A regional warehouse firm runs night shifts with too few drivers. It wants a driverless reach truck that fetches pallets from the floor, carries them between its legs through existing doors, and sets them into racking. People on foot share the aisles. Floors are flat, dry concrete, indoors.

The pallets are 1,200 mm long and 1,000 or 1,016 mm wide. They are entered from the narrow side, and their openings are 100 mm high. The site already owns 48 V batteries, 980 × 363 × 593 mm and 610 kg, with a 350 A plug. One person must be able to change a battery from the side between shifts.

About 60 trucks a year are planned. A steel fabrication firm with a small machine shop will build them. It has no foundry, and no tooling to roll its own sections.

| Need | Target or limit |
|---|---|
| Payload | 1,200 kg, centred 600 mm from the fork faces |
| Lift height, top of forks | 6 m |
| Reach beyond the travelling position | at least 500 mm |
| Travel speed | 1.5 m/s body first, 1.0 m/s load first |
| Lift speed, loaded | at least 0.25 m/s |
| Length, forks drawn in | at most 2.75 m |
| Width | at most 1.5 m |
| Height, forks down | at most 3.0 m |
| Mass with battery, no load | at most 4,000 kg |
| Sideways correction at the rack | at least 40 mm each way |
| Levelling of the load | at least 2° each way |
| Drive and lift motors together | 14 kW at 48 V |
| Safety | ISO 3691-4 |

The designer's answer:

**Doorway, legs and balance**

Standing still, the hardest case is 1,200 kg at 6 m with the reach out. The door comes first, because it sets the mast. With two stages, each would rise nearly 3 m. Add the 425 mm of overlap that I want at full height and the rails are 3.4 m long, too tall for a 3.0 m door. Three stages with 2,440 mm rails stand 2,570 mm high when lowered.

The legs must let a 1,016 mm pallet down between them, so I set them 1,070 mm apart. Each leg is 125 mm wide, which makes the truck 1,320 mm wide. Their tips stand 508 mm ahead of the drawn-in fork faces. A reach of exactly 500 mm would leave the pallet's heel between the legs, so I take 600 mm.

The battery lies across the body, in a tunnel that is open at both sides. Turned lengthwise it would add 617 mm to a 2.48 m truck and break the length limit. Guides leave it 5 mm on each face, and two drop pins hold it.

I estimate the truck's mass centre at 0.9 m behind the load wheels. That gives 3,350 × 0.9 = 3,015 kg m. Against it stand 1,200 × 0.82 = 984 kg m from the load reached out, and about 150 from the moving fork head. Standing still, the truck needs no added ballast, which keeps the mass down.

**Three wheels on the floor**

Two driven wheels at the rear would make four contact points and need springing. One steered drive wheel and two load wheels always stand firm. I buy the drive complete: a 5 kW motor, a 17.96:1 gearbox, a brake and a 343 mm wheel. At 1.8 m/s its rated 420 N m takes 4.4 kW. It pushes with 420 / 0.1715 = 2.4 kN, against about 0.9 kN of rolling drag at 2 %. The 60 N m brake gives 6.3 kN at the floor. That is 1.4 m/s² with a full load, or 1.2 m to stop from 1.8 m/s and 0.5 m from 1.2. Body first, the scanners' 3 m field leaves about 1 s for their delay and the brake's. Load first, 1.74 m of it lies under the truck and its load, which leaves 0.6 s. Both delays must be worked out before release.

The drive hangs in a slewing ring under a 25 mm deck. A 0.6 kW gear motor turns it through 150:1 in all. Its 340 N m at 90°/s takes 530 W. The torque to turn the loaded wheel on the spot must be worked out against that, and is still to be tested.

**A fixed mast and a scissor**

The whole mast could roll along the legs. That would hold the load closer and cut the mast roller load to about 19 kN. But it needs two straight runways on welded legs, and well over half a tonne of mast would move with every pallet. I fix the mast and push only the fork head out.

The price shows in the rollers. At full height a stage's roller pairs are 355 mm apart. About the rear chain run, the load gives 11.8 × 1.67 = 19.7 kN m, the carriage and masts add 4.8, and the rams take off 2.5. The remaining 22 kN m / 0.355 m / 2 is 31 kN a roller. On an 88.8 mm roller with 34 mm of contact that presses about 870 MPa. An emergency stop at full height with the reach in gives about 34 kN and 910 MPa, an estimate still to be tested. S355 bar as thick as the inner rails yields at 315 MPa and stands about 720 MPa in repeated rolling, 2.3 times that, which is a fifth too little. So the rails of all three stages are S690QL. It yields at 650 MPa in this thickness and stands 2.3 × 650 = 1,495 MPa, but it is dearer and must be warmed to about 150 °C before it is welded. I still name the treads as the design's main weakness.

The outer rails are channels and those of the inner stages I-sections, all with flat treads 90 mm apart. Bought S355 channel would stand only 2.3 × 345 = 794 MPa. Welded from three plates, a rail would have fillets just where the rollers' edges run. So each rail is milled from one bar, cut from plate. That turns about 220 kg into 93 kg for an I-section and 137 kg into 75 kg for a channel, which is wasteful but needs no rolling tools.

**Lifting**

Two rams with 45 mm plungers push the middle stage 2,015 mm, and leaf chains double that at the inner stage. A central 65 mm plunger lifts the carriage another 1,920 mm through two more chains. Together they take the forks from 55 to 6,005 mm.

The main rams carry 290 + 2 × (270 + 505 + 1,200) = 4,240 kg, or 41.6 kN, and give 46 kN at 145 bar. They need 131 bar and the central ram only 101, so the central one moves first. A 9 kW pump unit gives 32 L/min, which is 0.32 to 0.33 m/s at the forks. Each main chain carries 9.7 kN and breaks at 66.7. The tank holds 18.6 L and the rams take 9.6, so 194 mm of oil stays in it.

**Reach, tilt and shift**

Each side has two crossed arms, 860 mm between pivots, whose lower rollers climb upright tracks. At full reach the payload and head turn about the rear pivots with 11.8 × 1.42 + 2.3 = 19 kN m, so each rear roller pushes with 19 / 0.52 / 2 = 18 kN. That bends the arm with 18 × 0.26 = 4.7 kN m. A 25 mm S355 arm, 143 mm deep at its cross hole, sees 57 MPa. Two 50 mm cylinders give 4.1 kN m; I estimate that friction and a 2° lean need about 1.

The forks hang on a 50 mm bar. The load turns about it with 11.8 × 0.65 = 7.7 kN m, and the 63 mm tilt cylinder holds 10.7. The shift cylinder gives 12.7 kN, against about 57 kN of sliding contact × 0.15 = 8.5 kN. The bought forks are 100 × 40 mm. At the heel each sees 3.5 kN m / 26,700 mm³ = 132 MPa.

**Making sixty a year**

That number pays for no castings or dies. The chassis, mast, carriage and head are mostly laser-cut plates and sawn bars, welded, with holes reamed in line where a pin runs through. The legs are flame-cut from 125 mm plate. A load wheel's 16.4 kN at 0.85 m bends one to only 43 MPa, and their weight sits low. Most covers are 3 mm sheet. Pins are turned from 42CrMo4 and ground. Welded gaps vary, so shim packs sit at the mast rollers, track rollers, scissor pivots and load wheels.

**Lines, assembly and service**

Mast hoses and a flat cable run over the mast sheaves beside the chains. Two hoses go on over the crosshead's sheaves to the carriage. The cable hangs there in a loop, and one sleeved bundle arches out to the fork head. Clamps move along rows of holes to take up stretch.

The chassis and its rear bay are fitted first. The scissor and head are built into the carriage on a bench. The carriage enters the inner mast from the top, the inner mast enters the middle one from below, and a bolted foot shuts it in. The finished mast drops into two hooks on the body. Forks, cabinet, upper scanners, battery and covers follow. For service, the plungers, main chains and mast lines are released, the outer mast's two rollers come off on drawn pins, and then the stages lift out.

**Check against the brief**

- **1,200 kg to 6 m:** lifting force met. The strokes give 6,005 mm, but tyres, chains and mast may give way under load by more than the spare 5 mm, so the height is to be tested. Before that the give must be added up, and the ram strokes lengthened by what the 5 mm doesn't cover. The treads hold their shape by the sum: 870 MPa at full reach and 910 MPa in an emergency stop, against 1,495 MPa. Their life against pitting isn't shown, and needs a fatigue sum with the buyer's number of lifts. The load in that stop is an estimate, so I would still watch the treads on the first mast.
- **Reach:** met, 600 mm. The truck may only creep at 0.1 m/s while it is out.
- **Travel:** met at travelling height, with 1.8 m/s body first and 1.2 m/s load first. Both fall to 0.3 when the forks are raised or low enough to hide the forward scanner's view. There the target is missed. The computer brings the forks to travelling height before each run, so that only the last approach to a pallet or rack and the way back out are slow; I ask the buyer whether 0.3 will do there.
- **Lift speed:** met, 0.32 m/s at the slower stage.
- **Size:** met, at 2.48 m long, 1.32 m wide and 2.67 m high over the cable arch on the mast. The carriage rises above the mast well before free lift ends, so the door height holds only with low forks.
- **Mass:** 3,350 kg estimated. A tally of pieces gives 3,610, so the first truck must be weighed. Both are under the limit.
- **Sideways correction:** met, 50 mm each way. A 1,016 mm pallet has only 27 mm each side between the legs, so the computer centres the forks before they come down between them.
- **Levelling:** met, 3° down and 4° up, once the forks are 150 mm above their lowest position. They pick a pallet up at 45 mm, its far end drops 65 mm at 3° down, and 40 mm are left for sag. Bare forks at the very bottom, and a pallet just off the floor, touch before 2° down, and there the target is missed. So the computer lifts the forks 150 mm before it tilts them down; the buyer must still say whether that will do.
- **Motors:** met, 5 + 9 kW; steering is extra.
- **Pallets:** met. The lowered forks' tops are at 55 mm for the 100 mm openings.
- **Battery change:** to be tested. The battery fits, but sliding it on steel skids takes about 610 × 9.81 × 0.2 = 1.2 kN, too much for one person by hand. So a trolley with a two-way hand winch comes with the trucks. Its rollers stand 335 mm high, level with the skids, and reach 150 mm over the leg. It must lock to the truck, or winding a battery in would push it away. Whether a charge of 48 × 340 = 16.3 kWh lasts a shift must be worked out from the site's runs and lifts.
- **ISO 3691-4:** to be tested. Six safety scanners and four stop buttons cut the motors and drop the brake through two relays in series. The tilt test and a hard stop with the load at 6 m belong here too.
- **Sixty a year:** not shown, and not costed. The processes suit the firm, but 360 rails a year, up to 2.44 m long, lose about 38 t in milling. The machine shop's bed length and hours must be checked against that, or the milling bought in.

The mast also hides part of the navigation laser's view ahead, so its reflectors must stand to the sides and rear.

The model that follows states the fork rules for travel, tilt and centring, but holds no software and no battery trolley. The rules must be programmed and tried before the truck drives among people, and the trolley is still to be designed.

design.py (build123d, millimetres) builds the pieces and their assembly, and ends with product, the parts list, where each made piece names the folder of its shop programs. Its other words: bodies: what moves as one, the first standing still; joins: how the copies of a body hold; joints: a tree, each at 0 in the pose drawn; stops: copies that meet at the end of a range; loops: pins that close a linkage; couples: gears, screws, belts and cables; rolls: how it runs on the floor; cables: drawn only; order: each copy with the way it comes from, and how far; show: about six seconds of the product at work; along: threaded on before the wire is fixed; carries: the load of its use; yearly: how many are made in a year; spec: the ratings, loads, sizes and flows of such a product; drives: what moves each axis; tools: tool points with their payload. Part 1 of 7:

FILE: design.py
"""Autonomous reach truck: three-stage mast, scissor reach, tilt and side shift; 1200 kg to 6 m."""

import math
from functools import cache

from build123d import *

# x = 0 is the body's front face and +x is toward the forks. A size in y is a half width unless it is called W.

SIDES = (-1, 1)
SKIN_T, BRACKET_T, PANEL_T, PLATE_T, HEAVY_T, THICK_T = 3, 5, 6, 20, 25, 40  # covers, brackets, tapped panels, mast plate, loaded plate, ram and chain beams
RUN_FIT = 0.05  # comes off a pin or shaft that slides in
END_PLAY = 0.5
SHIM_BORE = 0.2  # DIN 988 rings are bored to D12
CLEAR = {3: 3.4, 5: 5.5, 6: 6.6, 8: 9, 10: 11, 12: 13.5, 16: 17.5, 20: 22}  # ISO 273 medium
PITCH = {3: 0.5, 5: 0.8, 6: 1, 8: 1.25, 10: 1.5, 12: 1.75, 16: 2, 20: 2.5, 22: 1.5, 27: 2}
SUNK_HEAD = {5: 11.2, 6: 13.44, 8: 17.92, 20: 36}  # ISO 10642; M20 to DIN 7991
CIRCLIP = {  # DIN 471: groove, thickness, groove width, ring width, lug height, plier hole, gap
    25: (23.9, 1.2, 1.3, 3, 4.4, 2, 4.2), 30: (28.6, 1.5, 1.6, 3.5, 5, 2, 4.2), 40: (37.5, 1.75, 1.85, 4.4, 6, 2.5, 5.6), 65: (62, 2.5, 2.65, 6.3, 7.8, 3, 7.5)}
CLIP_OFF = END_PLAY + 0.05  # from the held face to its circlip
KEY_PLATE, KEY_PLATE_HOLES, KEY_SLOT, KEY_PLAY, KEYED_END = (50, 24, 6), [(s * 16, -14) for s in SIDES], 5, 0.1, 10  # a plate in a slot keeps a pin from turning

# Chassis
BODY_L, BODY_Y, SHELL_T, CORNER_R = 930, 510, 12, 130
SKIRT_Z, SHOULDER_Z, DECK_Z, DECK_T = 45, 1360, 1440, 6
ROOM_Y, ROOM_X = BODY_Y - SHELL_T, SHELL_T - BODY_L
DECK_L, DECK_Y, DECK_CORNER, DECK_SEAT = 740, 320, 40, 1
BEVEL_RUN, BEVEL_RISE = ROOM_Y + DECK_SEAT - DECK_Y, DECK_Z - DECK_T - SHOULDER_Z
WALL_T, ROOF_T = 15, 10
TUNNEL_X, TUNNEL_Z = (-418, -WALL_T), (300, 993)
TUNNEL_MID, BULKHEAD_X, ROOF_Z = sum(TUNNEL_X) / 2, TUNNEL_X[0] - PLATE_T, TUNNEL_Z[1] + ROOF_T
SKID_W, SKID_H, SKID_PITCH, GUIDE_T, GUIDE_H, GUIDE_Z = 50, 35, 266, 15, 40, 615
SKID_R, GUIDE_LEAD = 8, 60  # the guides' ends are sawn at this angle, and steer the battery in
SLOT_X, SLOT_Y, SLOT_Z = -772, 260, (96, 148)  # the floor scanners look out here
BAY_Y, BAY_Z, BAY_TOP = 350, 485, 1100  # drive deck and the opening above it
WHEEL_PORT, COVER_Y, COVER_TOP, COVER_T = (190, 420), 235, 440, 6  # the drive wheel, steered across, comes out at the rear
COVER_SCREWS = [(s * 212, z) for z in (75, 240, 405) for s in SIDES]
DOOR_X, DOOR_Z, DOOR_R = -790, (443, 1137), 9
DOOR_SCREWS = [(s * 330, z) for z in (472, 1118) for s in SIDES]
HATCH_AT, HATCH_W, HATCH_H, HATCH_LAP = (-312, 1218), 530, 248, 22
LATCH_L, LATCH_W, LATCH_LOCK = 90, 30, 28
HATCH_LATCHES = [(s * 203, 53) for s in SIDES]
HATCH_SCREWS = [(s * 252, -112) for s in SIDES]
PEG_D, PEG_HEAD, PEG_HEAD_T, PEG_TAP, PEG_LIFT = 12, 18, 4, 14, 24  # a hatch hangs on two pegs, and lifts off once it is unlatched
VENT_AT, VENT_FLANGE, VENT_CUT, VENT_PITCH = (-690, 1193), 192, 150, 170
STOP_D, STOP_HOLE, SIDE_STOP, REAR_STOP = 22, 22.5, (-119, 400), (-865, 280)  # IEC 60947-5-1 panel hole
LEAD_PORT = (-28, 211)  # the side scanners' leads leave the deck here
HOSE_PORT, HOSE_PORT_W, HOSE_PORT_H = (334, 1335), 50, 80  # the mast hoses leave the front wall here, and pass with their swaged ends on
CABINET_PORT = (-350, 0, 160, 300)
RAM_HOSE_Y, RAM_HOSE_Z = 190, 150

# Legs
LEG_X, LEG_KNEE, LEG_SEAM, POCKET_X, LEG_TIP = -458, -200, 705, 743, 980
LEG_IN, LEG_W, LEG_H, CHEEK_T, KEEPER_CHEEK_T = 535, 125, 125, 15, 20  # 1070 between the legs, for the 1000 and 1016 sides of ISO 6780 pallets
NOSE_T, NOSE_LEAD = 20, 30
LEG_OUT, WHEEL_GAP = LEG_IN + LEG_W, LEG_W - CHEEK_T - KEEPER_CHEEK_T
LEG_Y, LEG_Z = LEG_OUT - CHEEK_T - WHEEL_GAP / 2, SKIRT_Z + LEG_H / 2
WHEEL_X, WHEEL_D, WHEEL_W, AXLE_D, AXLE_TAP = 850, 203, 84, 35, 22
WHEEL_SHIM, WHEEL_STACK = 2, 85.8  # shims are picked to suit the welded fork
KEEPER_L, KEEPER_H, KEEPER_T, KEEPER_R, KEEPER_PLAY = 74, 54, 8, 5, 0.5  # it lies flush in its cheek
KEEPER_SCREWS = [(-25, 14), (25, -14)]

# Drive, steering and hydraulic supply
DRIVE_X, DRIVE_D, DRIVE_W, DRIVE_RATIO = -715, 343, 114, 17.96
RING_BORE, RING_SPLIT, RING_D, RING_H, RING_STEP = 210, 290, 380, 40, 8
RING_INNER_PCD, RING_OUTER_PCD, RING_BOLTS, RING_SINK = 246, 350, 6, (20, 13)
RING_SEAT, SEAT_FIT = 3, 0.2  # the ring's seat and the steering motor's pilot are machined in one holding, after welding
STEER_LOCK, DOG_R, DOG_HALF, TOOTH_R, TOOTH_SPAN = 95, (107, 140), 38, 122, 10  # a dog on the drive meets two teeth of the deck
MODULE, GEAR_TEETH, PINION_TEETH, BACKLASH, GEAR_T, PINION_T = 4, 90, 18, 0.2, 25, 32
STEER_Y = -MODULE * (GEAR_TEETH + PINION_TEETH) / 2
RING_Z = BAY_Z - HEAVY_T + RING_SEAT - RING_H
GEAR_Z = RING_Z - RING_STEP - GEAR_T
PINION_Z = GEAR_Z - 3
MOTOR_D, MOTOR_H, BRAKE_D, BRAKE_H = 190, 360, 148, 60
STEER_SHAFT, STEER_PILOT, STEER_H, KEY_W, KEY_TO = 25, 80, 400, 8, 15.8  # key DIN 6885 8 x 7
STEER_BOLTS = [(a * 82, b * 26) for a in SIDES for b in SIDES]
TRAY, TRAY_Z, TRAY_HOLE, TRAY_LIP, TRAY_LIP_W, TRAY_LIPPED = [(48, -262), (192, -80), (192, 80), (80, 192)], 371, 294, 24, 100, (0, 3, 6)  # guard round the steering gears
PUMP_AT, PUMP_PCD, PUMP_HOLE, PUMP_MOTOR_H, MOUNT_D, MOUNT_H, MOUNT_STUD = (-640, 350), 240, 170, 380, 40, 30, 23
TANK_AT, TANK_L, TANK_W, TANK_H, TANK_EAR, TANK_PLATE = (-625, -400), 290, 170, 450, 36, 6  # 18.6 L stand 400 deep; the rams take 9.6 L, and leave 194
TANK_BOLTS = [(s * (TANK_L / 2 + TANK_EAR / 2), -s * 40) for s in SIDES]
RIM_T, RIM_W, GASKET_T, GASKET_SQUEEZE = 8, 24, 2, 0.3
LID_SCREWS = [(a * x, b * (TANK_W / 2 - 14)) for x in (44, TANK_L / 2 - 14) for a in SIDES for b in SIDES]
FILTER_AT, FILTER_D, FILTER_PCD, DOWN_PIPE_D, DOWN_PIPE_L = (-60, 0), 70, 96, 32, 415  # the oil comes back 50 above the floor
BAFFLE_X, BAFFLE_H, DIPSTICK_AT = 10, 130, (70, 0)
DRAIN_AT, PLUG_THREAD, DRAIN_D, DRAIN_H, SEAL_T = (-110, 30), 22, 36, 16, 1.5
SUCTION_AT, SUCTION_THREAD, SUCTION_D, SUCTION_H = (80, 30), 27, 40, 20
VALVE_AT, VALVE_W, VALVE_H, VALVE_T = (20, 900), 220, 90, 80
VALVE_BOLTS = [(s * 95, 0) for s in SIDES]
BAY_PORTS = [(-490, -RAM_HOSE_Y), (-490, RAM_HOSE_Y), (-486, PUMP_AT[1] + 40)]
HORN_AT, SCANNER_PORT = (230, 960), (-850, 396)

# Battery and power panel
BATTERY_L, BATTERY_W, BATTERY_H, CASE_FLOOR, CASE_SIDE, CASE_END = 980, 363, 593, 6, 4, 12
RETAINER_D, RETAINER_L, RETAINER_HOLE, RETAINER_BLOCK = 30, 140, 31, 56
RETAINER_AT = (TUNNEL_MID + 50, BATTERY_L / 2 - CASE_END - RETAINER_HOLE / 2)  # just inside each end wall of the case
POWER_AT, POWER_L, POWER_W, POWER_T = (-285, 0), 290, 660, 10
POWER_SCREWS = [(a * 130, b * 315) for a in SIDES for b in SIDES]
POWER_UNITS = {  # centre, length, width, height
    "Main inverter": ((0, 150), 260, 280, 95), "Steering inverter": ((-65, -75), 130, 120, 60), "Main contactor": ((75, -75), 110, 70, 90),
    "Main fuse": ((75, -190), 110, 45, 45), "Steering fuse": ((-62, -250), 110, 45, 40), "Precharge unit": ((75, -262), 110, 50, 40)}
PLUG_AT, PLUG_L, PLUG_W, PLUG_H, POLE_PITCH = (-225, -405), 100, 70, 33, 36  # under the tunnel's roof, where a hand pulls it
SOCKET_SCREWS = [(PLUG_AT[0] + PLUG_L * k / 3, PLUG_AT[1]) for k in (1, 2)]
BATTERY_PORT = (-70, PLUG_AT[1])
FOOT_T, FOOT_EAR = 5, 14

# Cabinet and sensors
CABINET_X, CABINET_Y, CABINET_Z, CABINET_R, EAVE_R, EAVE_Z = (-670, -42), 330, 2040, 60, 20, 2008
CABINET_SEAM = CABINET_X[0] + CABINET_R + 4
FRAME_Y = CABINET_Y - SKIN_T - PANEL_T / 2
CABINET_BOLTS = [(x, s * 230) for s in SIDES for x in (-520, -160)]
CABINET_SCREWS = [(-570, 1910), (-570, 1606), (-58, 1962), (-58, 1730)]
CABINET_LATCH, PULL_AT, PULL_L, PULL_W = (-127, 1842), (-300, 1846), 136, 35
ROOF_PORT = (-560, 0)
PORT_D, ROOF_PORT_D, POST_PORT_D, BATTERY_PORT_D = 20, 40, 34, 80
GROMMET_LIP, GROMMET_BARB = 2.5, 1.2
HAND_CONTROLS, CONTROL_DEPTH = [(90 + 70 * k, 1700) for k in range(3)], 48  # key switch, reset button and pendant socket in the cabinet's back
CONTROL_UNITS = {  # centre, length, width, height and side of the panel
    "Vehicle computer": ((-430, 1860), 250, 150, 70, -1), "Radio": ((-200, 1915), 130, 80, 35, -1), "Safety controller": ((-430, 1860), 220, 100, 110, 1),
    "Converter": ((-200, 1680), 170, 100, 55, 1), "Terminal rail": ((-350, 1550), 380, 45, 48, 1)}
BOARD_AT, BOARD_L, BOARD_W, BOARD_T, BOARD_LIFT = (-400, 1670), 190, 90, 2, 12
BOARD_ROW, BOARD_INLET, BOARD_OUTS, BOARD_STOP, BOARD_INPUTS, PIN_PITCH = 37, -79, [-17 + 17 * k for k in range(6)], -48, 39, 5.08  # first pin of each terminal
PANEL_PORT = (BOARD_AT[0] + BOARD_STOP - 1.5 * PIN_PITCH, 1755)
BOARD_PROP = -30  # screws between the terminals keep the board from giving
BOARD_HOLES = [(x, s * (BOARD_W / 2 - 6)) for x in (6 - BOARD_L / 2, BOARD_PROP, BOARD_L / 2 - 6) for s in SIDES]
BRIDGE_X, BRIDGE_Y, BRIDGE_Z, BRIDGE_LIP = (-675, -471), 400, 2178, 46
STRUT_X, STRUT_Y = (-623, -502), 195
NAV_X, NAV_L, NAV_W, NAV_H, NAV_HEAD_D, NAV_HEAD_H, NAV_SCREW_Y = -608, 96, 115, 200, 62, 60, 40
LAMP_AT, LAMP_D, LAMP_TIERS = (-645, -310), 46, (50, 32, 30)
AERIAL_AT, AERIAL_TAB, AERIAL_THREAD = (-448, 200), 44, 10
VISOR_Y, VISOR_X, VISOR_NOSE, VISOR_HEEL = 130, -912, (-940, 2110), 2026
VISOR_TILT, CRADLE_AT, CRADLE_X, CRADLE_EAR = 20, (-762, 2058), (-52, 62), 80
CRADLE_HOLES = [(24, 45), (48, 45)]  # across and along the scanner's axis
SCANNER_W, SCANNER_H, WINDOW_D, WINDOW_H, SCANNER_PITCH = 102, 100, 88, 52, 70
CORNER_X, FLOOR_SCANNER_Y, CORNER_SCREW_X, CORNER_SCREW_PITCH, CORNER_SCREW_Z = -790, 396, -745, 90, 53
FRONT_SCANNER_X, FRONT_SLOT_W = -68, 120  # it looks between the legs, under the mast and the raised forks
FRONT_BRACKET_X = FRONT_SCANNER_X - SCANNER_W / 2 - BRACKET_T
FRONT_BRACKET_SCREWS = [(FRONT_BRACKET_X - 25, s * SCANNER_PITCH / 2) for s in SIDES]
HOOD_L, HOOD_Y, HOOD_Z, HOOD_LIP, HOOD_H, HOOD_KNEE = 228, 640, 2584, 49, 164, 330
HOOD_BOLTS = [(s * 150, z) for s in SIDES for z in (2470, 2530)]
HOOD_PORTS = [(s * LEAD_PORT[1], 2490) for s in SIDES]
SIDE_SCANNER_AT, SIDE_TILT, SIDE_SCANNER_W, SIDE_SCANNER_TIERS, SEAT_H, SEAT_PITCH = (432, 2448), 10, 155, (95, 52, 38), 130, 100
ENCODER_X, ENCODER_Z, DRUM_AT, DRUM_D, DRUM_PITCH, DRUM_BASE, DRUM_W = (26, 212), (602, 853), (123, 707), 186, 140, 26, 72
ENCODER_T = 10
ENCODER_BOLTS = [(60, 832), (150, 832)]
WIRE_AT, WIRE_MOUTH_Z, ENCODER_PORT = (207, -500), 835, (-460, 1075)

# Mast: each stage stands STAGGER ahead of the last and RAIL_STEP inside it
RAIL_X, RAIL_D, FLANGE_T, FLANGE_W, WEB_T, RAIL_L = 147, 130, 20, 89, 15, 2440
TRACK_R = 1.5  # between web and flange
MAST_Y, CHANNEL_W, STAGGER, ROLLER_GAP = 400, 57, 22, 40
RAIL_STEP = ROLLER_GAP + WEB_T
OUTER_X, MIDDLE_X, INNER_X = (RAIL_X + RAIL_D / 2 + k * STAGGER for k in range(3))
MIDDLE_Y = MAST_Y - FLANGE_T - ROLLER_GAP - WEB_T / 2
INNER_Y = MIDDLE_Y - RAIL_STEP
MAIN_OUT, MAIN_STROKE, FREE_STROKE = 390, 2015, 960
PASS_GAP = 5  # where bolted parts of one stage pass another
OUTER_Z = 130
MIDDLE_Z, INNER_Z = OUTER_Z + MAIN_OUT, OUTER_Z + 2 * MAIN_OUT
ROLLER_D, ROLLER_W, ROLLER_END, SIDE_PLAY, ROLLER_NOTCH = 88.8, 36, 35, 0.2, 90
STUB_D, STUB_COLLAR, STUB_FIT, STUB_BEVEL, STUB_L = 40, 50, 0.2, 6, 38  # a roller sits on a stub that is welded through its plate and dressed flush
STUB_SEAT = STUB_D + 0.02  # m6: the roller is pressed on
ROLLER_SHIM = (ROLLER_GAP - ROLLER_W - SIDE_PLAY) / 2  # picked to suit the welded mast; a stub's collar is as thick
MIDDLE_SEATS, INNER_SEATS = ((-1, 1), (1, -1)), ((-1, -1), (-1, 1))  # end and side of the rollers: both of the far middle rail, and that of each inner rail
PIN_GROOVE, PULLER_TAP, SET_SCREW_L = (34, 9), 24, 16  # the outer mast's rollers sit on pins that are drawn out by an M12 thread
TIE_X, TIE_H, TIE_BAR_H, LOWER_TIE_Z = (-95, 263), 150, 130, 2085
DOUBLER_L, DOUBLER_H, DOUBLER_T = 90, 180, 10
MAST_TOP = OUTER_Z + RAIL_L
UPPER_TIE_Z, TOP_ROLLER_Z = MAST_TOP - TIE_H / 2, MAST_TOP - ROLLER_END
CHANNEL_TOP = TOP_ROLLER_Z - 50
STEADY_Z = CABINET_Z + 5
SKIRT_X, MAST_FOOT_Z, MAST_SIDE_TOP = 20, 60, 1290
TRUNNION_AT, TRUNNION_D, TRUNNION_W = (166, 1024), 130, 40
HOOK_Y = MAST_Y + 10
HOOK = [(0, 268), (26, 268), (43, 306), (241, 1003), (241, 1084), (84, 1084), (24, 1070), (0, 1070)]
LUG_X, LUG_Z, LUG_PITCH, LUG_L, LUG_H, CLAMP_T = 50, (221, 1210), 58, 80, 110, 10
HOOK_PLAY, PLUMB_HOLE, SHIM_T = 1, 20, 2  # room to set the mast plumb and central
RAM_AT, RAM_D, RAM_BORE, RAM_ROD, RAM_L = (60, 300), 70, 56, 45, 2165
RAM_BASE, RAM_TAP, RAM_PISTON = 35, 26, 60
RAM_Z = MAST_FOOT_Z + THICK_T
CHAIN_D, CHAIN_W = 16, 25  # leaf chain BL544 (ISO 4347 LH1044): pitch 15.875, plates 15.1 deep, 22.8 over the pins, 66.7 kN; it wants a groove of 24 and a tread of 80
HOSE_D, LIFT_HOSE_D, FLAT_CABLE = 12, 16, 6  # thermoplastic mast hose SAE 100R18, DN6 for R32 and DN10 for R51; flat cable 16 x 6 for R45
SHEAVE_PIN, BEARING_D, BEARING_W, SHEAVE_BORE, SHEAVE_RIM, KEEPER_GAP, SPACER_WALL = 30, 55, 33, 46, 9, 2, 3.5
BEARING_SEAT = BEARING_D - 0.05  # P7: the outer ring turns under the load, and is pressed in
MAST_SHEAVE_R, MAST_SHEAVE_Y, MAST_SHEAVE_Z, MAST_HOSES = 60, (284, 354), 2325, ((325, HOSE_D), (342.5, LIFT_HOSE_D))
RAM_SEAT_Z, INNER_CHEEK_T = 2170, 15
SHEAVE_SEAT = (MAST_SHEAVE_Y[0] - 2 * END_PLAY, MAST_SHEAVE_Y[1] + 2 * END_PLAY)
SHEAVE_KEEPER_X = 82
RAM_LUG_Y, RAM_LUG_T, BAND_Z = RAM_AT[1] + 62, 12, 1550
GUIDE_D, GUIDE_L = 12, 30  # a ram stands on its foot alone: its lugs float halfway up shoulder screws
RAM_LUG_LIFT = (GUIDE_L - RAM_LUG_T) / 2
FOOT_LUG_X, FOOT_SCREWS = 136, [(149, 300), (149, 325)]  # the middle mast's foot unbolts, and lets the inner mast out below
FREE_X, FREE_D, FREE_BORE, FREE_ROD, FREE_L, FREE_EYE_W = 145, 85, 75, 65, 1105, 34
FOOT_TIE_Z, WAIST_TIE_Z, INNER_TIE_X, FREE_LUG_Y, TONGUE_Y = 85, 1050, (55, 173), 55, 67
HOSE_PASS_Y, HOSE_PASS_D = 64, 24  # a hose's swaged end goes through
FREE_Z, WAIST_TOP = FOOT_TIE_Z + THICK_T, WAIST_TIE_Z + THICK_T
RAM_SHEAVE_R, RAM_SHEAVE_Y, FREE_CHAIN_Y, FREE_HOSE_Y = 50, (17.5, 66.5), 33.5, 56.5
CROSSHEAD_H, GUARD_BAR_W, GUARD_BAR_PITCH = RAM_SHEAVE_R + SHEAVE_RIM + KEEPER_GAP, 20, 18
RAM_SHEAVE_Z = FREE_Z + FREE_L + CROSSHEAD_H + KEEPER_GAP + FREE_STROKE
YOKE_X, YOKE_Y, YOKE_BAR_Z, YOKE_LEG_Z = 100, 280, (2312, 2404), (2287, 2420)
ARM_BOLTS = [(118, 258), (152, 258)]
ANCHOR_D, ANCHOR_H, ANCHOR_OFF, ANCHOR_STUD, ADJUSTER_STUD, ADJUSTER_LIFT = 26, 50, 3, 48, 110, 30  # an adjuster takes up 15 each way
JAW_T, JAW_H, JAW_NOSE, JAW_SCREW_Y, JAW_L, JAW_GRIP = 12, 25, 8.5, 35, 43, 0.5  # hose clamps grip each reeved run at both ends; y counts from the small groove
BRACKET_L, BRACKET_W, BRACKET_THICK = 158, 25, 8
TENSION_HOLES = [100 + k * JAW_H / 2 for k in range(5)]  # a clamp is moved along them to take up its hoses' stretch
CLIP_D, CLIP_W, CLIP_T, CLIP_LINER = 16, 12, 0.8, 1.5  # rubber-lined P-clips, DIN 3016
P_CLIP = {HOSE_D: (13.5, 5.9, 289), CLIP_D: (14.5, 7, 294)}  # axis to screw, straight rubber, its arc
CLIP_SCREW, CLIP_AXIS, HOSE_CLIP_AXIS = P_CLIP[CLIP_D][0], CLIP_D / 2 + CLIP_LINER + CLIP_T, HOSE_D / 2 + CLIP_LINER + CLIP_T
LOOP_Y, LOOP_CLAMP_Z, LOOP_Z, LOOP_FROM, LOOP_TO, RISER_AT = INNER_Y - CLIP_SCREW, (1400, 2050), 2040, (332, 243), (380, 330), (168, 250)
RISER_CLIP_Z = (500, 1450, 2150)  # up the back of the far inner rail
SADDLE_W, SADDLE_H, SADDLE_FOOT, SADDLE_RISE, SADDLE_CLIPS = 92, 85, 12, 15, (55, 125)  # carries the cable over the rail's top, clear of the carriage's roller
SADDLE_R, SADDLE_SCREWS = RAIL_D / 2 + CLIP_AXIS, [(s * (RAIL_D - FLANGE_T) / 2, 0) for s in SIDES]

# Carriage and scissor; heights count from the forks' top face
FORK_Z = 2755
CARRIAGE_Y = INNER_Y - WEB_T / 2 - ROLLER_GAP
CARRIAGE_X, CARRIAGE_Z, CARRIAGE_ROLLERS, CARRIAGE_TOP_T = (195, 355), (35, 1050), (105, 545), 30  # all four rollers stay in the rails
CARRIAGE_STUBS = [(INNER_X, z) for z in CARRIAGE_ROLLERS]
WING_T, WING_Y, WING_X, WING_Z, WING_STEP, FAR_WING_STEP = 10, 457, 222, 320, (245, 945), (280, 885)
UP_STOP_Y, UP_STOP_W, UP_STOP_H, UP_STOP_GAP, STOP_LUG_H, STOP_LUG_PITCH = 304, 32, 50, 10, 80, 40  # keeps the carriage in the mast when its chains go slack
STOP_LUG_Z = INNER_Z + RAIL_L - FORK_Z - UP_STOP_H - UP_STOP_GAP - STOP_LUG_H / 2
STOP_LUG_SCREWS = [(UP_STOP_Y, STOP_LUG_Z + s * STOP_LUG_PITCH / 2) for s in SIDES]
REAR_PIVOT, FOLDED, ARM_L, REACH = (248, 935), 84, 860, 600
FRONT_PIVOT = (REAR_PIVOT[0] + FOLDED, REAR_PIVOT[1])
LEAN = math.degrees(math.asin(FOLDED / ARM_L))
REACH_ANGLE = math.degrees(math.asin((FOLDED + REACH) / ARM_L)) - LEAN
ARM_DROP = math.sqrt(ARM_L**2 - FOLDED**2)
CROSS_PIVOT = (REAR_PIVOT[0] + FOLDED / 2, REAR_PIVOT[1] - ARM_DROP / 2)
TRACK_ROLLER_D, TRACK_D, TRACK_Z, TRACK_GAP, ARM_GAP = 62, 63, (45, 475), 30, 5
TRACK_BAR_T, TRACK_BAR_H, TRACK_LAND, TREAD_OFF, TREAD_W = 12, 23, 8, 7, 18  # each bar has a 6 mm fillet on both sides, and the roller's tread runs outside it
TRACK_BEVEL = 5  # on both sides of a bar's foot, which is welded right through under the fillets
SPIGOT_D, SPIGOT_L, ROLLER_TAP = 30, 19, 20  # a track roller's stud carries its load in a reamed hole
TRACK_SHIM, PIVOT_SHIM = 3, 2  # packs that are picked to suit the welded scissor, from none to twice as thick
OUTER_ARM_Y = CARRIAGE_Y - HEAVY_T - TRACK_GAP - HEAVY_T / 2
INNER_ARM_Y = OUTER_ARM_Y - HEAVY_T - ARM_GAP
HEAD_Y = INNER_ARM_Y - HEAVY_T / 2 - TRACK_GAP
ARM_TOP, ARM_WAIST, ARM_FOOT = 46, 72, 36  # half widths
PIVOT_D, PIVOT_BUSH, SPACER_D, PIN_D = 40, 44, 50, 25
TUBE_AT, TUBE_W, TUBE_H, TUBE_WALL, ROD_EYE = (-33, -310), 50, 120, 8, (-120, -365)  # on the inner arm
REACH_BASE, REACH_Y, REACH_LUG_T, EYE_W = (153, 885), 107, 20, 25
REACH_LUG_Y = REACH_Y - EYE_W / 2 - 0.5 - REACH_LUG_T / 2
NIPPLE_SINK, NIPPLE_TAP, GREASE_WAY, GREASE_HOLE = (13, 4), 10, (5, 50), (3, 44)  # diameters and depths inside a greased pin
ANCHOR_BAR_BOLTS = [(x, s * (CARRIAGE_Y - HEAVY_T / 2)) for x in (225, 275) for s in SIDES]
MANIFOLD_AT, MANIFOLD_PITCH = (285, -100), 130
JUNCTION_AT, JUNCTION_BOX = (332, 45), (110, 44, 40)
REACH_SWITCH_AT, REACH_SWITCH_D, REACH_SWITCH_L, REACH_SWITCH_GAP = (FRONT_PIVOT[0] + 4, HEAVY_T / 2 - HEAD_Y), 18, 90, 5  # it sees the head's near cheek while the reach is in
HOSE_CLIP_X, HOSE_CLIP_Y, HOSE_CLIP_Z = 189, 127, (560, 760)  # on the anchor bar, and up the inside of each cheek
FLAG_X, FLAG_LEG_X, FLAG_Y, FLAG_Z = (190, 368), (280, 328), 520, 1183
GUARD_X, GUARD_Y, GUARD_Z = (245, 355), 502, (73, 270)
GUARD_BOLTS = [(262, 345), (312, 345)]
GUARD_SCREWS = [(300, 238), (259, 102), (341, 102)]
LOOP_CLAMP_AT, LOOP_NOTCH = (345, 450), (310, 370, 420)  # the cable rises behind the far wing, clear of the fork frame
WING_CLIPS = {-1: [(400, 450), (400, 900)], 1: [LOOP_CLAMP_AT, (400, 900)]}  # behind each wing, outside the carriage stop
EDGE_CLIP_X, WING_EDGE_Y, TOP_EDGE_Y = CARRIAGE_X[1] - WING_T / 2, 280, 150  # the leads cross the stops' way in front of the wings
ARCH_X, ARCH_Y, ARCH_Z, ARCH_D, POST_HALF, POST_Z = (262, 421), -132, 1600, 24, 25, (805, 1060)

# Reach head, apron and fork frame
FORK_X, FORK_L, FORK_W, FORK_T, FORK_Y = 472, 1070, 100, 40, 250
BAR_AT, BAR_D, BAR_BUSH, SLEEVE_D, SLEEVE_BUSH, EAR_R = (420, 545), 50, 55, 65, 70, 45
SLEEVE_BORE, SLEEVE_END, BAR_BUSH_L, BAR_TAP = 53, 58, 40, 40  # the sleeve reaches out to just short of a shifted fork
HEAD_X = tuple(FRONT_PIVOT[0] + s * (TRACK_D / 2 + TRACK_BAR_T + TRACK_LAND) for s in SIDES)
HEAD_TOP = FRONT_PIVOT[1] + ARM_TOP + 4
HEAD_TIE_W, HEAD_TIE_Z, HEAD_NECK = 100, 780, (290, 850)
CROSS_NOTCH = (313, 484, 536)  # the cross pin lies here when the reach is in
SHIFT_NOTCH = (2, 8, 16)  # depth and half heights; the shift cylinder swings toward it when the forks tilt down
HANGER_Y = HEAD_Y - HEAVY_T - 1
TILT_BASE, TILT_EYE, TILT = (245, 365), (350, 170), (-3, 4)
SHIFT_AT, SHIFT_D, SHIFT_BORE, SHIFT_ROD, SHIFT, SHIFT_PITCH = (419, 375), 50, 40, 22, 50, 82
FRAME_X, FRAME_Z, FRAME_SIDE_Y, LOWER_BAR_H, TOP_BAR = (380, 475), (185, 670), 400, 125, (50, 30)
LOWER_BAR_AT = (FORK_X - FORK_T - HEAVY_T / 2, FRAME_Z[0] + LOWER_BAR_H / 2)
TOP_BAR_AT = (423, FRAME_Z[1] - TOP_BAR[1] / 2)
FRAME_SCREWS = [(LOWER_BAR_AT[0], LOWER_BAR_AT[1] + s * 35) for s in SIDES] + [(TOP_BAR_AT[0] + s * 13, TOP_BAR_AT[1]) for s in SIDES]
PAD_T, PAD_H, PAD_PITCH, PAD_GAP, PAD_WEAR = 6, 110, 60, 0.2, 1.5
APRON_X = LOWER_BAR_AT[0] - HEAVY_T / 2 - PAD_GAP - PAD_T
HOOK_GAP, HOOK_LAP, HOOK_T = 0.8, 25, 22  # the apron hooks over the lower bar, and takes an upward push on the forks
STRIP_X, STRIP_Z, STRIP_T, STRIP_SCREW_Z, STRIP_SCREWS = (489, 1110), (-32, -2), 6, -12, (519, 764, 1009)
LEAD_X, LEAD_Z, LEAD_GROOVE = 452, -24, 5  # the tip sensor's lead runs behind the fork's face, and on in a groove under the strip
FLAP_AT, FLAP_ANGLE, FLAP_W, FLAP_UP, FLAP_L, FLAP_LIP, FLAP_OFF = (455, 690), 15, 340, 75, 715, 15, 12  # pushed home, it lies 2 behind the forks' faces
HINGE_X, HINGE_W, HINGE_PITCH, LEAF_T, SWITCH_AT, SWITCH_DEEP, SWITCH_TAP = TOP_BAR_AT[0], 160, 110, 5, (-150, -385), 30, 15
BUFFER_Z, BUFFER_D, BUFFER_H, BUFFER_TAP = -440, 40, 35, 8  # it lands on the lower bar


# Sketches and features that many pieces share

def sin(angle):
    return math.sin(math.radians(angle))


def cos(angle):
    return math.cos(math.radians(angle))


def turned(point, angle, about=(0, 0)):
    """A point of a part that is turned by angle and set down at about."""
    u, v = point
    return about[0] + u * cos(angle) - v * sin(angle), about[1] + u * sin(angle) + v * cos(angle)


def bolt_circle(d, count, start=0, about=(0, 0)):
    return [turned((d / 2, 0), start + 360 * k / count, about) for k in range(count)]


def moved(points, by):
    return [(u + by[0], v + by[1]) for u, v in points]


def side(t):
    """Sketch plane in x and z for a plate of thickness t that is centred on y = 0."""
    return Plane.XZ.offset(-t / 2)


def profile(corners):
    """A face through corners (u, v) or (u, v, radius)."""
    points = [Vector(*c[:2]) for c in corners]
    ends, edges = [], []
    for k, corner in enumerate(corners):
        p, r = points[k], corner[2] if len(corner) > 2 else 0
        a, b = (points[k - 1] - p).normalized(), (points[(k + 1) % len(points)] - p).normalized()
        half = math.radians(a.get_angle(b)) / 2
        back = r / math.tan(half)
        ends.append((p + a * back, p + (a + b).normalized() * (r / math.sin(half) - r) if r else None, p + b * back))
    for (start, middle, end), after in zip(ends, ends[1:] + ends[:1]):
        if middle is not None:
            edges.append(Edge.make_three_point_arc(start, middle, end))
        if (after[0] - end).length > 1e-6:
            edges.append(Edge.make_line(end, after[0]))
    return Face(Wire(edges))


def outline(corners, mode=Mode.ADD):
    add(profile(corners), mode=mode)


def both_sides(half):
    """The whole of an outline that is symmetric about v = 0."""
    return half + [(c[0], -c[1], *c[2:]) for c in reversed(half)]


def panel(u0, u1, v0, v1, r=0, mode=Mode.ADD):
    outline([(u0, v0, r), (u1, v0, r), (u1, v1, r), (u0, v1, r)], mode)


def opening(centre, w, h, r=0):
    panel(centre[0] - w / 2, centre[0] + w / 2, centre[1] - h / 2, centre[1] + h / 2, r, Mode.SUBTRACT)


def holes(centres, d):
    with Locations(*centres):
        Circle(d / 2, mode=Mode.SUBTRACT)


def wedge(first, last, r, about=(0, 0), mode=Mode.ADD):
    """All that lies between two bearings, out to r at least."""
    outline([about, turned((2 * r, 0), first, about), turned((2 * r, 0), last, about)], mode)


def folded(line, t, r):
    """The section of a strip of thickness t, bent with inside radius r along its middle line."""
    points, left, right = [Vector(*p) for p in line], [], []
    ways = [(b - a).normalized() for a, b in zip(points, points[1:])]
    for p, before, after in zip(points, ways[:1] + ways, ways + ways[-1:]):
        normal = Vector(-(before + after).Y, (before + after).X).normalized()
        reach, turn = t / 2 / normal.dot(Vector(-after.Y, after.X)), before.cross(after).Z
        for edge, way in ((left, 1), (right, -1)):
            corner = p + normal * reach * way
            edge.append((corner.X, corner.Y, 0 if abs(turn) < 1e-9 else r if turn * way > 0 else r + t))
    return profile(left + right[::-1])


def flange(sheet, t, a, b, angle, r, shape):
    """Bends a flange from the edge a to b of a sheet whose metal lies left of that edge; a negative angle folds down.
    shape is a length, or corners (along the edge from its middle toward a, away from the bend). Gives the flange's plane."""
    a, b = sheet.from_local_coords(a), sheet.from_local_coords(b)
    half, along = (a - b).length / 2, (a - b).normalized()
    axis = Axis(a + sheet.z_dir * (t + r if angle > 0 else -r), along if angle > 0 else -along)
    add(Solid.revolve(Face(Wire.make_polygon([a, b, b + sheet.z_dir * t, a + sheet.z_dir * t])), abs(angle), axis))
    plane = Plane(axis.position + ((a + b) / 2 - axis.position).rotate(axis, abs(angle)), along, sheet.z_dir.rotate(axis, abs(angle)))
    corners = shape if isinstance(shape, list) else [(half, shape), (-half, shape)]
    add(Solid.extrude(plane * profile([(-half, 0), (half, 0), *corners]), plane.z_dir * t))
    return plane


def facing(point, way):
    """A place whose z points that way."""
    return Plane(point, z_dir=way).location


def block(x0, x1, y0, y1, z0, z1, r=0, mode=Mode.ADD):
    add(Solid.extrude(Pos(0, 0, z0) * profile([(x0, y0, r), (x1, y0, r), (x1, y1, r), (x0, y1, r)]), (0, 0, z1 - z0)), mode=mode)


def boss(points, way, d, length, mode=Mode.ADD):
    """Round features that start at each point and run that way."""
    add([Solid.make_cylinder(d / 2, length, Plane(p, z_dir=way)) for p in points], mode=mode)


def bore(points, way, d, depth):
    boss(points, way, d, depth, Mode.SUBTRACT)


def countersink(points, way, thread, deeper=0):
    d = SUNK_HEAD[thread] + 0.4 + 2 * deeper
    add([Solid.make_cone(d / 2, thread / 2, (d - thread) / 2, Plane(p, z_dir=way)) for p in points], mode=Mode.SUBTRACT)


def counterbore(points, way, thread, length):
    """Bolt holes of the slewing ring."""
    bore(points, way, CLEAR[thread], length)
    bore(points, way, *RING_SINK)


def lathe(corners, mode=Mode.ADD):
    """Revolves corners (radius, z) about z."""
    add(Solid.revolve(Plane.XZ * profile(corners), 360, Axis.Z), mode=mode)


def plate(plane, t, corners, *drilled):
    """A flat piece: its outline, then (centres, diameter) for each size of hole."""
    with BuildPart() as flat:
        with BuildSketch(plane):
            outline(corners)
            for centres, d in drilled:
                holes(centres, d)
        extrude(amount=t)
    return flat.part


def oblong(u0, u1, v0, v1, r=0):
    return [(u0, v0, r), (u1, v0, r), (u1, v1, r), (u0, v1, r)]


def cross_bar(w, h, length, r=0):
    """A length of flat bar along y, centred on the origin."""
    return plate(side(length), length, oblong(-w / 2, w / 2, -h / 2, h / 2, r))


def ring(inside, outside, length):
    with BuildPart() as tube:
        with BuildSketch():
            Circle(outside / 2)
            Circle(inside / 2, mode=Mode.SUBTRACT)
        extrude(amount=length)
    return tube.part


def mirrored(part):
    with BuildPart() as other:
        add(part.mirror(Plane.XZ))
    return other.part


def groove_width(d):
    return CIRCLIP[d][2]


def pin_end(d, kind="clip"):
    """How far a pin stands beyond the face that holds it."""
    return {"clip": {PIN_D: 3.5, SHEAVE_PIN: 5, PIVOT_D: 4.5, SLEEVE_D: SLEEVE_END}[d], "key": KEYED_END, "flush": 0}[kind]


def pin(d, grip, low="clip", high="clip"):
    """A pin that spans z = 0 to grip. Each end is flush, grooved for a circlip, or slotted on its -y side for a key plate."""
    r, root, slot, lead = (d - RUN_FIT) / 2, CIRCLIP[d][0] / 2, groove_width(d), 0.5

    def tip(kind):
        groove, end = [(r, END_PLAY), (root, END_PLAY), (root, END_PLAY + slot), (r, END_PLAY + slot)], pin_end(d, kind)
        return groove * (kind == "clip") + [(r, end - lead), (r - lead, end), (0, end)]

    with BuildPart() as turned_pin:
        lathe([(a, -b) for a, b in reversed(tip(low))] + [(a, grip + b) for a, b in tip(high)])
        for kind, z in ((low, -KEY_PLATE[2]), (high, grip)):
            if kind == "key":
                block(-d, d, -d, KEY_SLOT - d / 2, z - KEY_PLAY, z + KEY_PLATE[2] + KEY_PLAY, mode=Mode.SUBTRACT)
    return turned_pin.part


def key_edge(d):
    return KEY_SLOT - KEY_PLAY - d / 2


def key_holes(centre, d):
    """The screws of the key plate below a pin."""
    return [(centre[0] + u, centre[1] + key_edge(d) + v) for u, v in KEY_PLATE_HOLES]


def plain_shaft(d, length, tapped=0, ends=(), depth=0):
    """A chamfered shaft from z = 0, tapped in those ends (-1 below, 1 above)."""
    with BuildPart() as shaft:
        Cylinder(d / 2, length, align=(Align.CENTER, Align.CENTER, Align.MIN))
        chamfer(shaft.edges().filter_by(GeomType.CIRCLE), 1)
        for end in ends:
            bore([(0, 0, length * (end > 0))], (0, 0, -end), tapped, depth)
    return shaft.part


def gear_face(teeth):
    """Involute teeth of 20 degrees; the first is centred on +x."""
    pitch = MODULE * teeth / 2
    base, root, tip = pitch * cos(20), pitch - 1.25 * MODULE, pitch + MODULE

    def half_tooth(r):
        roll = math.acos(min(base / r, 1))
        return math.degrees((math.pi * MODULE / 2 - BACKLASH) / (2 * pitch) + math.tan(math.radians(20)) - math.radians(20) - math.tan(roll) + roll)

    low, fillet_run, edges = pitch - 0.65 * MODULE, 0.25 * MODULE, []
    for k in range(teeth):
        def spot(r, way, wider=0, step=0):
            return turned((r, 0), (k + step) * 360 / teeth + way * (half_tooth(max(r, low)) + math.degrees(wider / r)))
        for way in SIDES:
            edges.append(Edge.make_three_point_arc(spot(low, way), spot((low + tip) / 2, way), spot(tip, way)))
            edges.append(Edge.make_three_point_arc(spot(low, way), spot(root + 0.35 * (low - root), way, 0.4 * fillet_run), spot(root, way, fillet_run)))
        edges += [Edge.make_line(spot(tip, -1), spot(tip, 1)), Edge.make_line(spot(root, 1, fillet_run), spot(root, -1, fillet_run, 1))]
    return Face(Wire(edges))


# Chassis: one weldment, painted white

def make_shell():
    x, y = ROOM_X - SHELL_T / 2, ROOM_Y + SHELL_T / 2
    hx, hz = HATCH_AT
    sill, slot = hz - HATCH_H / 2 + HATCH_LAP + 4, (PEG_D + END_PLAY) / 2
    with BuildPart() as shell:
        with BuildSketch(Plane.XY.offset(SKIRT_Z)):
            add(folded([(0, -y), (x, -y), (x, y), (0, y)], SHELL_T, CORNER_R - SHELL_T))
        extrude(amount=SHOULDER_Z - SKIRT_Z)
        with BuildSketch(Plane.XZ):
            panel(hx - HATCH_W / 2 + HATCH_LAP, hx + HATCH_W / 2 - HATCH_LAP, sill, hz + HATCH_H / 2 - HATCH_LAP, 6)
            for s, (u, v) in zip(SIDES, moved(HATCH_SCREWS, HATCH_AT)):  # keyholes for the pegs
                panel(*sorted((u - s * PEG_HEAD, u + s * (PEG_HEAD / 2 + 1))), sill, v + PEG_LIFT + PEG_HEAD / 2 + 3)
                panel(u - slot, u + slot, v - PEG_D / 2, sill + 5, 4)
            for u, v in moved(HATCH_LATCHES, HATCH_AT):
                opening((u, v + 12), 40, 2 * (LATCH_LOCK + 30), 6)  # tabs that the latches screw into
            panel(*TUNNEL_X, *TUNNEL_Z)
            with Locations(VENT_AT):
                Rectangle(VENT_CUT, VENT_CUT)
                with GridLocations(VENT_PITCH, VENT_PITCH, 2, 2):
                    Circle(5 / 2)
            with Locations(*[(u, v - LATCH_LOCK) for u, v in moved(HATCH_LATCHES, HATCH_AT)]):
                Circle(6 / 2)
            with Locations(*[(CORNER_SCREW_X, sum(SLOT_Z) / 2 + s * CORNER_SCREW_PITCH / 2) for s in SIDES]):
                Circle(CLEAR[10] / 2)
        extrude(amount=BODY_Y, both=True, mode=Mode.SUBTRACT)
        block(-BODY_L, ROOM_X, -BAY_Y, BAY_Y, BAY_Z, BAY_TOP, mode=Mode.SUBTRACT)
        block(-BODY_L, ROOM_X, -WHEEL_PORT[0], WHEEL_PORT[0], SKIRT_Z, WHEEL_PORT[1], mode=Mode.SUBTRACT)
        for s in SIDES:
            block(-BODY_L - 1, SLOT_X, *sorted((s * SLOT_Y, s * (BODY_Y + 1))), *SLOT_Z, mode=Mode.SUBTRACT)
        bore([(-BODY_L, y, z) for y, z in DOOR_SCREWS + COVER_SCREWS], (1, 0, 0), 8, SHELL_T)
    return shell.part


def make_front_wall():
    eave = SHOULDER_Z + DECK_SEAT * BEVEL_RISE / BEVEL_RUN
    half = [(ROOM_Y, SKIRT_Z), (ROOM_Y, eave), (DECK_Y, DECK_Z - DECK_T, 2 * DECK_T)]
    with BuildPart() as front:
        with BuildSketch(Plane.YZ):
            outline(half + [(-c[0], *c[1:]) for c in reversed(half)])
            holes([(s * RAM_HOSE_Y, RAM_HOSE_Z) for s in SIDES], 40)
            holes([ENCODER_PORT], PORT_D)
            with Locations(*[(s * HOSE_PORT[0], HOSE_PORT[1]) for s in SIDES]):
                SlotOverall(HOSE_PORT_H, HOSE_PORT_W, rotation=90, mode=Mode.SUBTRACT)
            panel(-FRONT_SLOT_W / 2, FRONT_SLOT_W / 2, *SLOT_Z, 8, Mode.SUBTRACT)
        extrude(amount=WALL_T)
    return front.part


def make_bulkhead():
    return plate(Plane.YZ, PLATE_T, oblong(-ROOM_Y, ROOM_Y, SKIRT_Z, TUNNEL_Z[1]),
                 ([(s * RAM_HOSE_Y, RAM_HOSE_Z) for s in SIDES], 40), (moved(VALVE_BOLTS, VALVE_AT), 10), ([HORN_AT], 8))


def make_tunnel_floor():
    return plate(Plane.XY, PLATE_T, oblong(*TUNNEL_X, -ROOM_Y, ROOM_Y), (FRONT_BRACKET_SCREWS, 8))


def make_tunnel_roof():
    return plate(Plane.XY, ROOF_T, oblong(BULKHEAD_X, TUNNEL_X[1], -ROOM_Y, ROOM_Y),
                 (moved(POWER_SCREWS, POWER_AT), 8), (both_sides([RETAINER_AT]), RETAINER_HOLE), ([BATTERY_PORT], BATTERY_PORT_D), (SOCKET_SCREWS, 6))


def make_retainer_block():  # guides a drop pin that holds the battery
    w = RETAINER_BLOCK / 2
    return plate(Plane.XY, PLATE_T, oblong(-w, w, -w, w, 5), ([(0, 0)], RETAINER_HOLE))


def make_battery_skid():
    return cross_bar(SKID_W, SKID_H, 2 * ROOM_Y, SKID_R)


def make_battery_guide():  # its back looks toward -x
    lead = GUIDE_T * math.tan(math.radians(GUIDE_LEAD))
    return plate(Plane.XY.offset(-GUIDE_H / 2), GUIDE_H, both_sides([(-GUIDE_T / 2, ROOM_Y), (GUIDE_T / 2, ROOM_Y - lead)]))


TRAY_CORNERS = [Vector(*p) for p in TRAY + [(-x, y) for x, y in reversed(TRAY)]]

TRAY_EDGES = [(a + (b - a).normalized() * 2, b - (b - a).normalized() * 2) for a, b in zip(TRAY_CORNERS, TRAY_CORNERS[1:] + TRAY_CORNERS[:1])]
TRAY_SCREWS = [tuple((a + b) / 2 + (b - a).normalized().cross(Vector(0, 0, 3 * SKIN_T + TRAY_LIP / 2)))[:2] for a, b in (TRAY_EDGES[k] for k in TRAY_LIPPED)]


def make_drive_deck():
    drive, steer, face = (DRIVE_X, 0), (DRIVE_X, STEER_Y), 180 - DOG_HALF - STEER_LOCK
    with BuildSketch() as well:
        for s in SIDES:
            wedge(s * face, s * (face - TOOTH_SPAN), RING_SPLIT / 2)
        Circle(TOOTH_R, mode=Mode.SUBTRACT)
        teeth = well.sketch
        Circle(RING_SPLIT / 2, mode=Mode.REPLACE)
        add(teeth, mode=Mode.SUBTRACT)
    with BuildPart() as deck:
        with BuildSketch():
            outline(both_sides([(BULKHEAD_X, ROOM_Y), (ROOM_X, ROOM_Y, CORNER_R - SHELL_T + 0.5)]))
            with Locations(drive):
                add(well.sketch, mode=Mode.SUBTRACT)
            for centres, d in ((bolt_circle(RING_OUTER_PCD, RING_BOLTS, 0, drive), 12), ([steer], STEER_PILOT), (moved(STEER_BOLTS, steer), 10),
                               ([PUMP_AT], PUMP_HOLE), (bolt_circle(PUMP_PCD, 3, 0, PUMP_AT), 8), (moved(TANK_BOLTS, TANK_AT), 10), (BAY_PORTS, 44),
                               (moved([SUCTION_AT, DRAIN_AT], TANK_AT), SUCTION_D + 16), (both_sides([SCANNER_PORT]), 26), (moved(TRAY_SCREWS, drive), 8)):
                holes(centres, d)
        extrude(amount=HEAVY_T)
        bore([(*drive, 0)], (0, 0, 1), RING_D + SEAT_FIT, RING_SEAT)
    return deck.part


def on_bevel(x, y):
    """The place on the top deck's outer face above x, y: on a shoulder, or on the rear bevel."""
    slope = math.degrees(math.atan(BEVEL_RISE / BEVEL_RUN))
    rear = -x - DECK_L > abs(y) - DECK_Y
    run = -x - DECK_L if rear else abs(y) - DECK_Y
    way = (-sin(slope), 0, cos(slope)) if rear else (0, math.copysign(sin(slope), y), cos(slope))
    return Plane((x, y, DECK_Z - DECK_T - run * BEVEL_RISE / BEVEL_RUN + DECK_T / cos(slope)), z_dir=way)


STOP_PLACES = [on_bevel(x, s * y) for x, y in (SIDE_STOP, REAR_STOP) for s in SIDES]


def make_top_deck():
    r, gap, relief = 2 * DECK_T, 0.3, 3
    facet = (CORNER_R - SHELL_T + DECK_SEAT) * math.tan(math.radians(22.5))
    top = both_sides([(0, DECK_Y), (DECK_CORNER - DECK_L, DECK_Y), (-DECK_L, DECK_Y - DECK_CORNER)])
    foot = both_sides([(0, ROOM_Y + DECK_SEAT), (CORNER_R - BODY_L - facet, ROOM_Y + DECK_SEAT), (ROOM_X - DECK_SEAT, BODY_Y - CORNER_R + facet)])
    bevels = []
    for k in range(5):  # two shoulders, two corners and the rear; the hips are welded and dressed
        a, b, c, d = (Vector(*p) for p in (top[k], top[k + 1], foot[k], foot[k + 1]))
        along = (b - a).normalized()
        out = Vector(along.Y, -along.X)
        run = (c - a).dot(out)
        angle = math.atan(BEVEL_RISE / run)
        back = r * math.tan(angle / 2)
        first, last = a - out * back + along * relief * (k > 0), b - out * back - along * relief * (k < 4)
        middle, length = (first + last) / 2, math.hypot(run, BEVEL_RISE) - back
        shape = [((middle - c).dot(along) - gap * (k > 0), length), ((middle - d).dot(along) + gap * (k < 4), length)]
        bevels.append(((first.X, first.Y), (last.X, last.Y), -math.degrees(angle), r, shape))
    sheet = Plane.XY.offset(DECK_Z - DECK_T)
    with BuildPart() as deck:
        with BuildSketch(sheet):
            outline([end for bevel in bevels for end in bevel[:2]])
            opening(CABINET_PORT[:2], *CABINET_PORT[2:], 20)
            holes(both_sides([LEAD_PORT]), PORT_D)
            holes(CABINET_BOLTS, 6)
        extrude(amount=DECK_T)
        for bevel in bevels:
            flange(sheet, DECK_T, *bevel)
        for place in STOP_PLACES:
            bore([place.origin], -place.z_dir, STOP_HOLE, DECK_T)
    return deck.part


def make_leg():
    inner, outer = LEG_IN + KEEPER_CHEEK_T, LEG_OUT - CHEEK_T
    return plate(Plane.XY.offset(-LEG_H / 2), LEG_H, [
        (LEG_X, BODY_Y), (0, BODY_Y), (0, LEG_IN, 10), (LEG_SEAM, LEG_IN), (LEG_SEAM, inner), (POCKET_X, inner), (POCKET_X, outer),
        (LEG_SEAM, outer), (LEG_SEAM, LEG_OUT), (LEG_KNEE, LEG_OUT), (LEG_X, BODY_Y + 4)])


def wheel_cheek(t, *drilled):
    return plate(side(t), t, oblong(LEG_SEAM - WHEEL_X, LEG_TIP - NOSE_T - WHEEL_X, SKIRT_Z - WHEEL_D / 2, SKIRT_Z + LEG_H - WHEEL_D / 2), ([(0, 0)], AXLE_D), *drilled)


def make_outer_cheek():
    return wheel_cheek(CHEEK_T)


def keeper_cheek(s):
    """The inner cheek on side s, with the keeper's pocket."""
    with BuildPart() as cheek:
        add(wheel_cheek(KEEPER_CHEEK_T, ([(s * u, v) for u, v in KEEPER_SCREWS], 6)))
        with BuildSketch(Plane.XZ.offset(s * KEEPER_CHEEK_T / 2)):
            RectangleRounded(KEEPER_L + KEEPER_PLAY, KEEPER_H + KEEPER_PLAY, KEEPER_R + KEEPER_PLAY / 2)
        extrude(amount=-s * KEEPER_T, mode=Mode.SUBTRACT)
    return cheek.part


def make_inner_cheek():
    return keeper_cheek(1)


def make_near_inner_cheek():
    return keeper_cheek(-1)


def make_leg_nose():  # its inner end is bevelled, and steers a pallet between the legs
    lead = NOSE_T * math.tan(math.radians(NOSE_LEAD))
    return plate(Plane.XY.offset(-LEG_H / 2), LEG_H, [(-NOSE_T, -LEG_W / 2), (0, lead - LEG_W / 2), (0, LEG_W / 2), (-NOSE_T, LEG_W / 2)])


def make_wheel_axle():
    return plain_shaft(AXLE_D - RUN_FIT, LEG_W - KEEPER_T, 8, [-1], AXLE_TAP)


def make_axle_keeper():  # its face is at z = 0
    with BuildPart() as keeper:
        with BuildSketch():
            RectangleRounded(KEEPER_L, KEEPER_H, KEEPER_R)
            holes([(0, 0)], CLEAR[8])
            holes(KEEPER_SCREWS, CLEAR[6])
        extrude(amount=-KEEPER_T)
        countersink([(0, 0, 0)], (0, 0, -1), 8)
        countersink([(*p, 0) for p in KEEPER_SCREWS], (0, 0, -1), 6)
    return keeper.part


def make_mast_hook():
    x, z = TRUNNION_AT
    with BuildPart() as hook:
        with BuildSketch(side(HEAVY_T)):
            outline(HOOK)
            with Locations((x, z + TRUNNION_D / 2 + HOOK_PLAY)):
                SlotCenterToCenter(TRUNNION_D, TRUNNION_D + 2 * HOOK_PLAY, rotation=90, mode=Mode.SUBTRACT)
            holes(ENCODER_BOLTS, 8)
        extrude(amount=HEAVY_T)
    return hook.part


LUG_HOLES = [(LUG_X, s * LUG_PITCH / 2) for s in SIDES]


def make_mast_lug():
    return plate(side(HEAVY_T), HEAVY_T, [(0, -LUG_H / 2), (LUG_L, -LUG_H / 2, 10), (LUG_L, LUG_H / 2, 10), (0, LUG_H / 2)], (LUG_HOLES, 16))


def lug_plate(t):
    return plate(side(t), t, oblong(LUG_X - 25, LUG_X + 25, -LUG_PITCH / 2 - 18, LUG_PITCH / 2 + 18, 3), (LUG_HOLES, CLEAR[16]))


def make_mast_clamp():
    return lug_plate(CLAMP_T)


def make_mast_shim():  # picked to suit the welded gap
    return lug_plate(SHIM_T)


# Covers

def make_hatch():
    with BuildPart() as hatch:
        with BuildSketch(side(SKIN_T)):
            RectangleRounded(HATCH_W, HATCH_H, 6)
            for centre in HATCH_LATCHES:
                opening(centre, LATCH_W - 6, LATCH_L - 6, 2)
            holes(HATCH_SCREWS, CLEAR[5])
        extrude(amount=SKIN_T)
    return hatch.part


def make_hatch_peg():
    neck = SHELL_T + END_PLAY
    with BuildPart() as peg:
        lathe([(0, 0), (PEG_D / 2, 0), (PEG_D / 2, -neck), (PEG_HEAD / 2, -neck), (PEG_HEAD / 2, -neck - PEG_HEAD_T), (0, -neck - PEG_HEAD_T)])
        bore([(0, 0, 0)], (0, 0, -1), 5, PEG_TAP)
    return peg.part


def make_wheel_cover():
    return plate(Plane.YZ, COVER_T, oblong(-COVER_Y, COVER_Y, SKIRT_Z, COVER_TOP, DOOR_R), (COVER_SCREWS, CLEAR[8]))
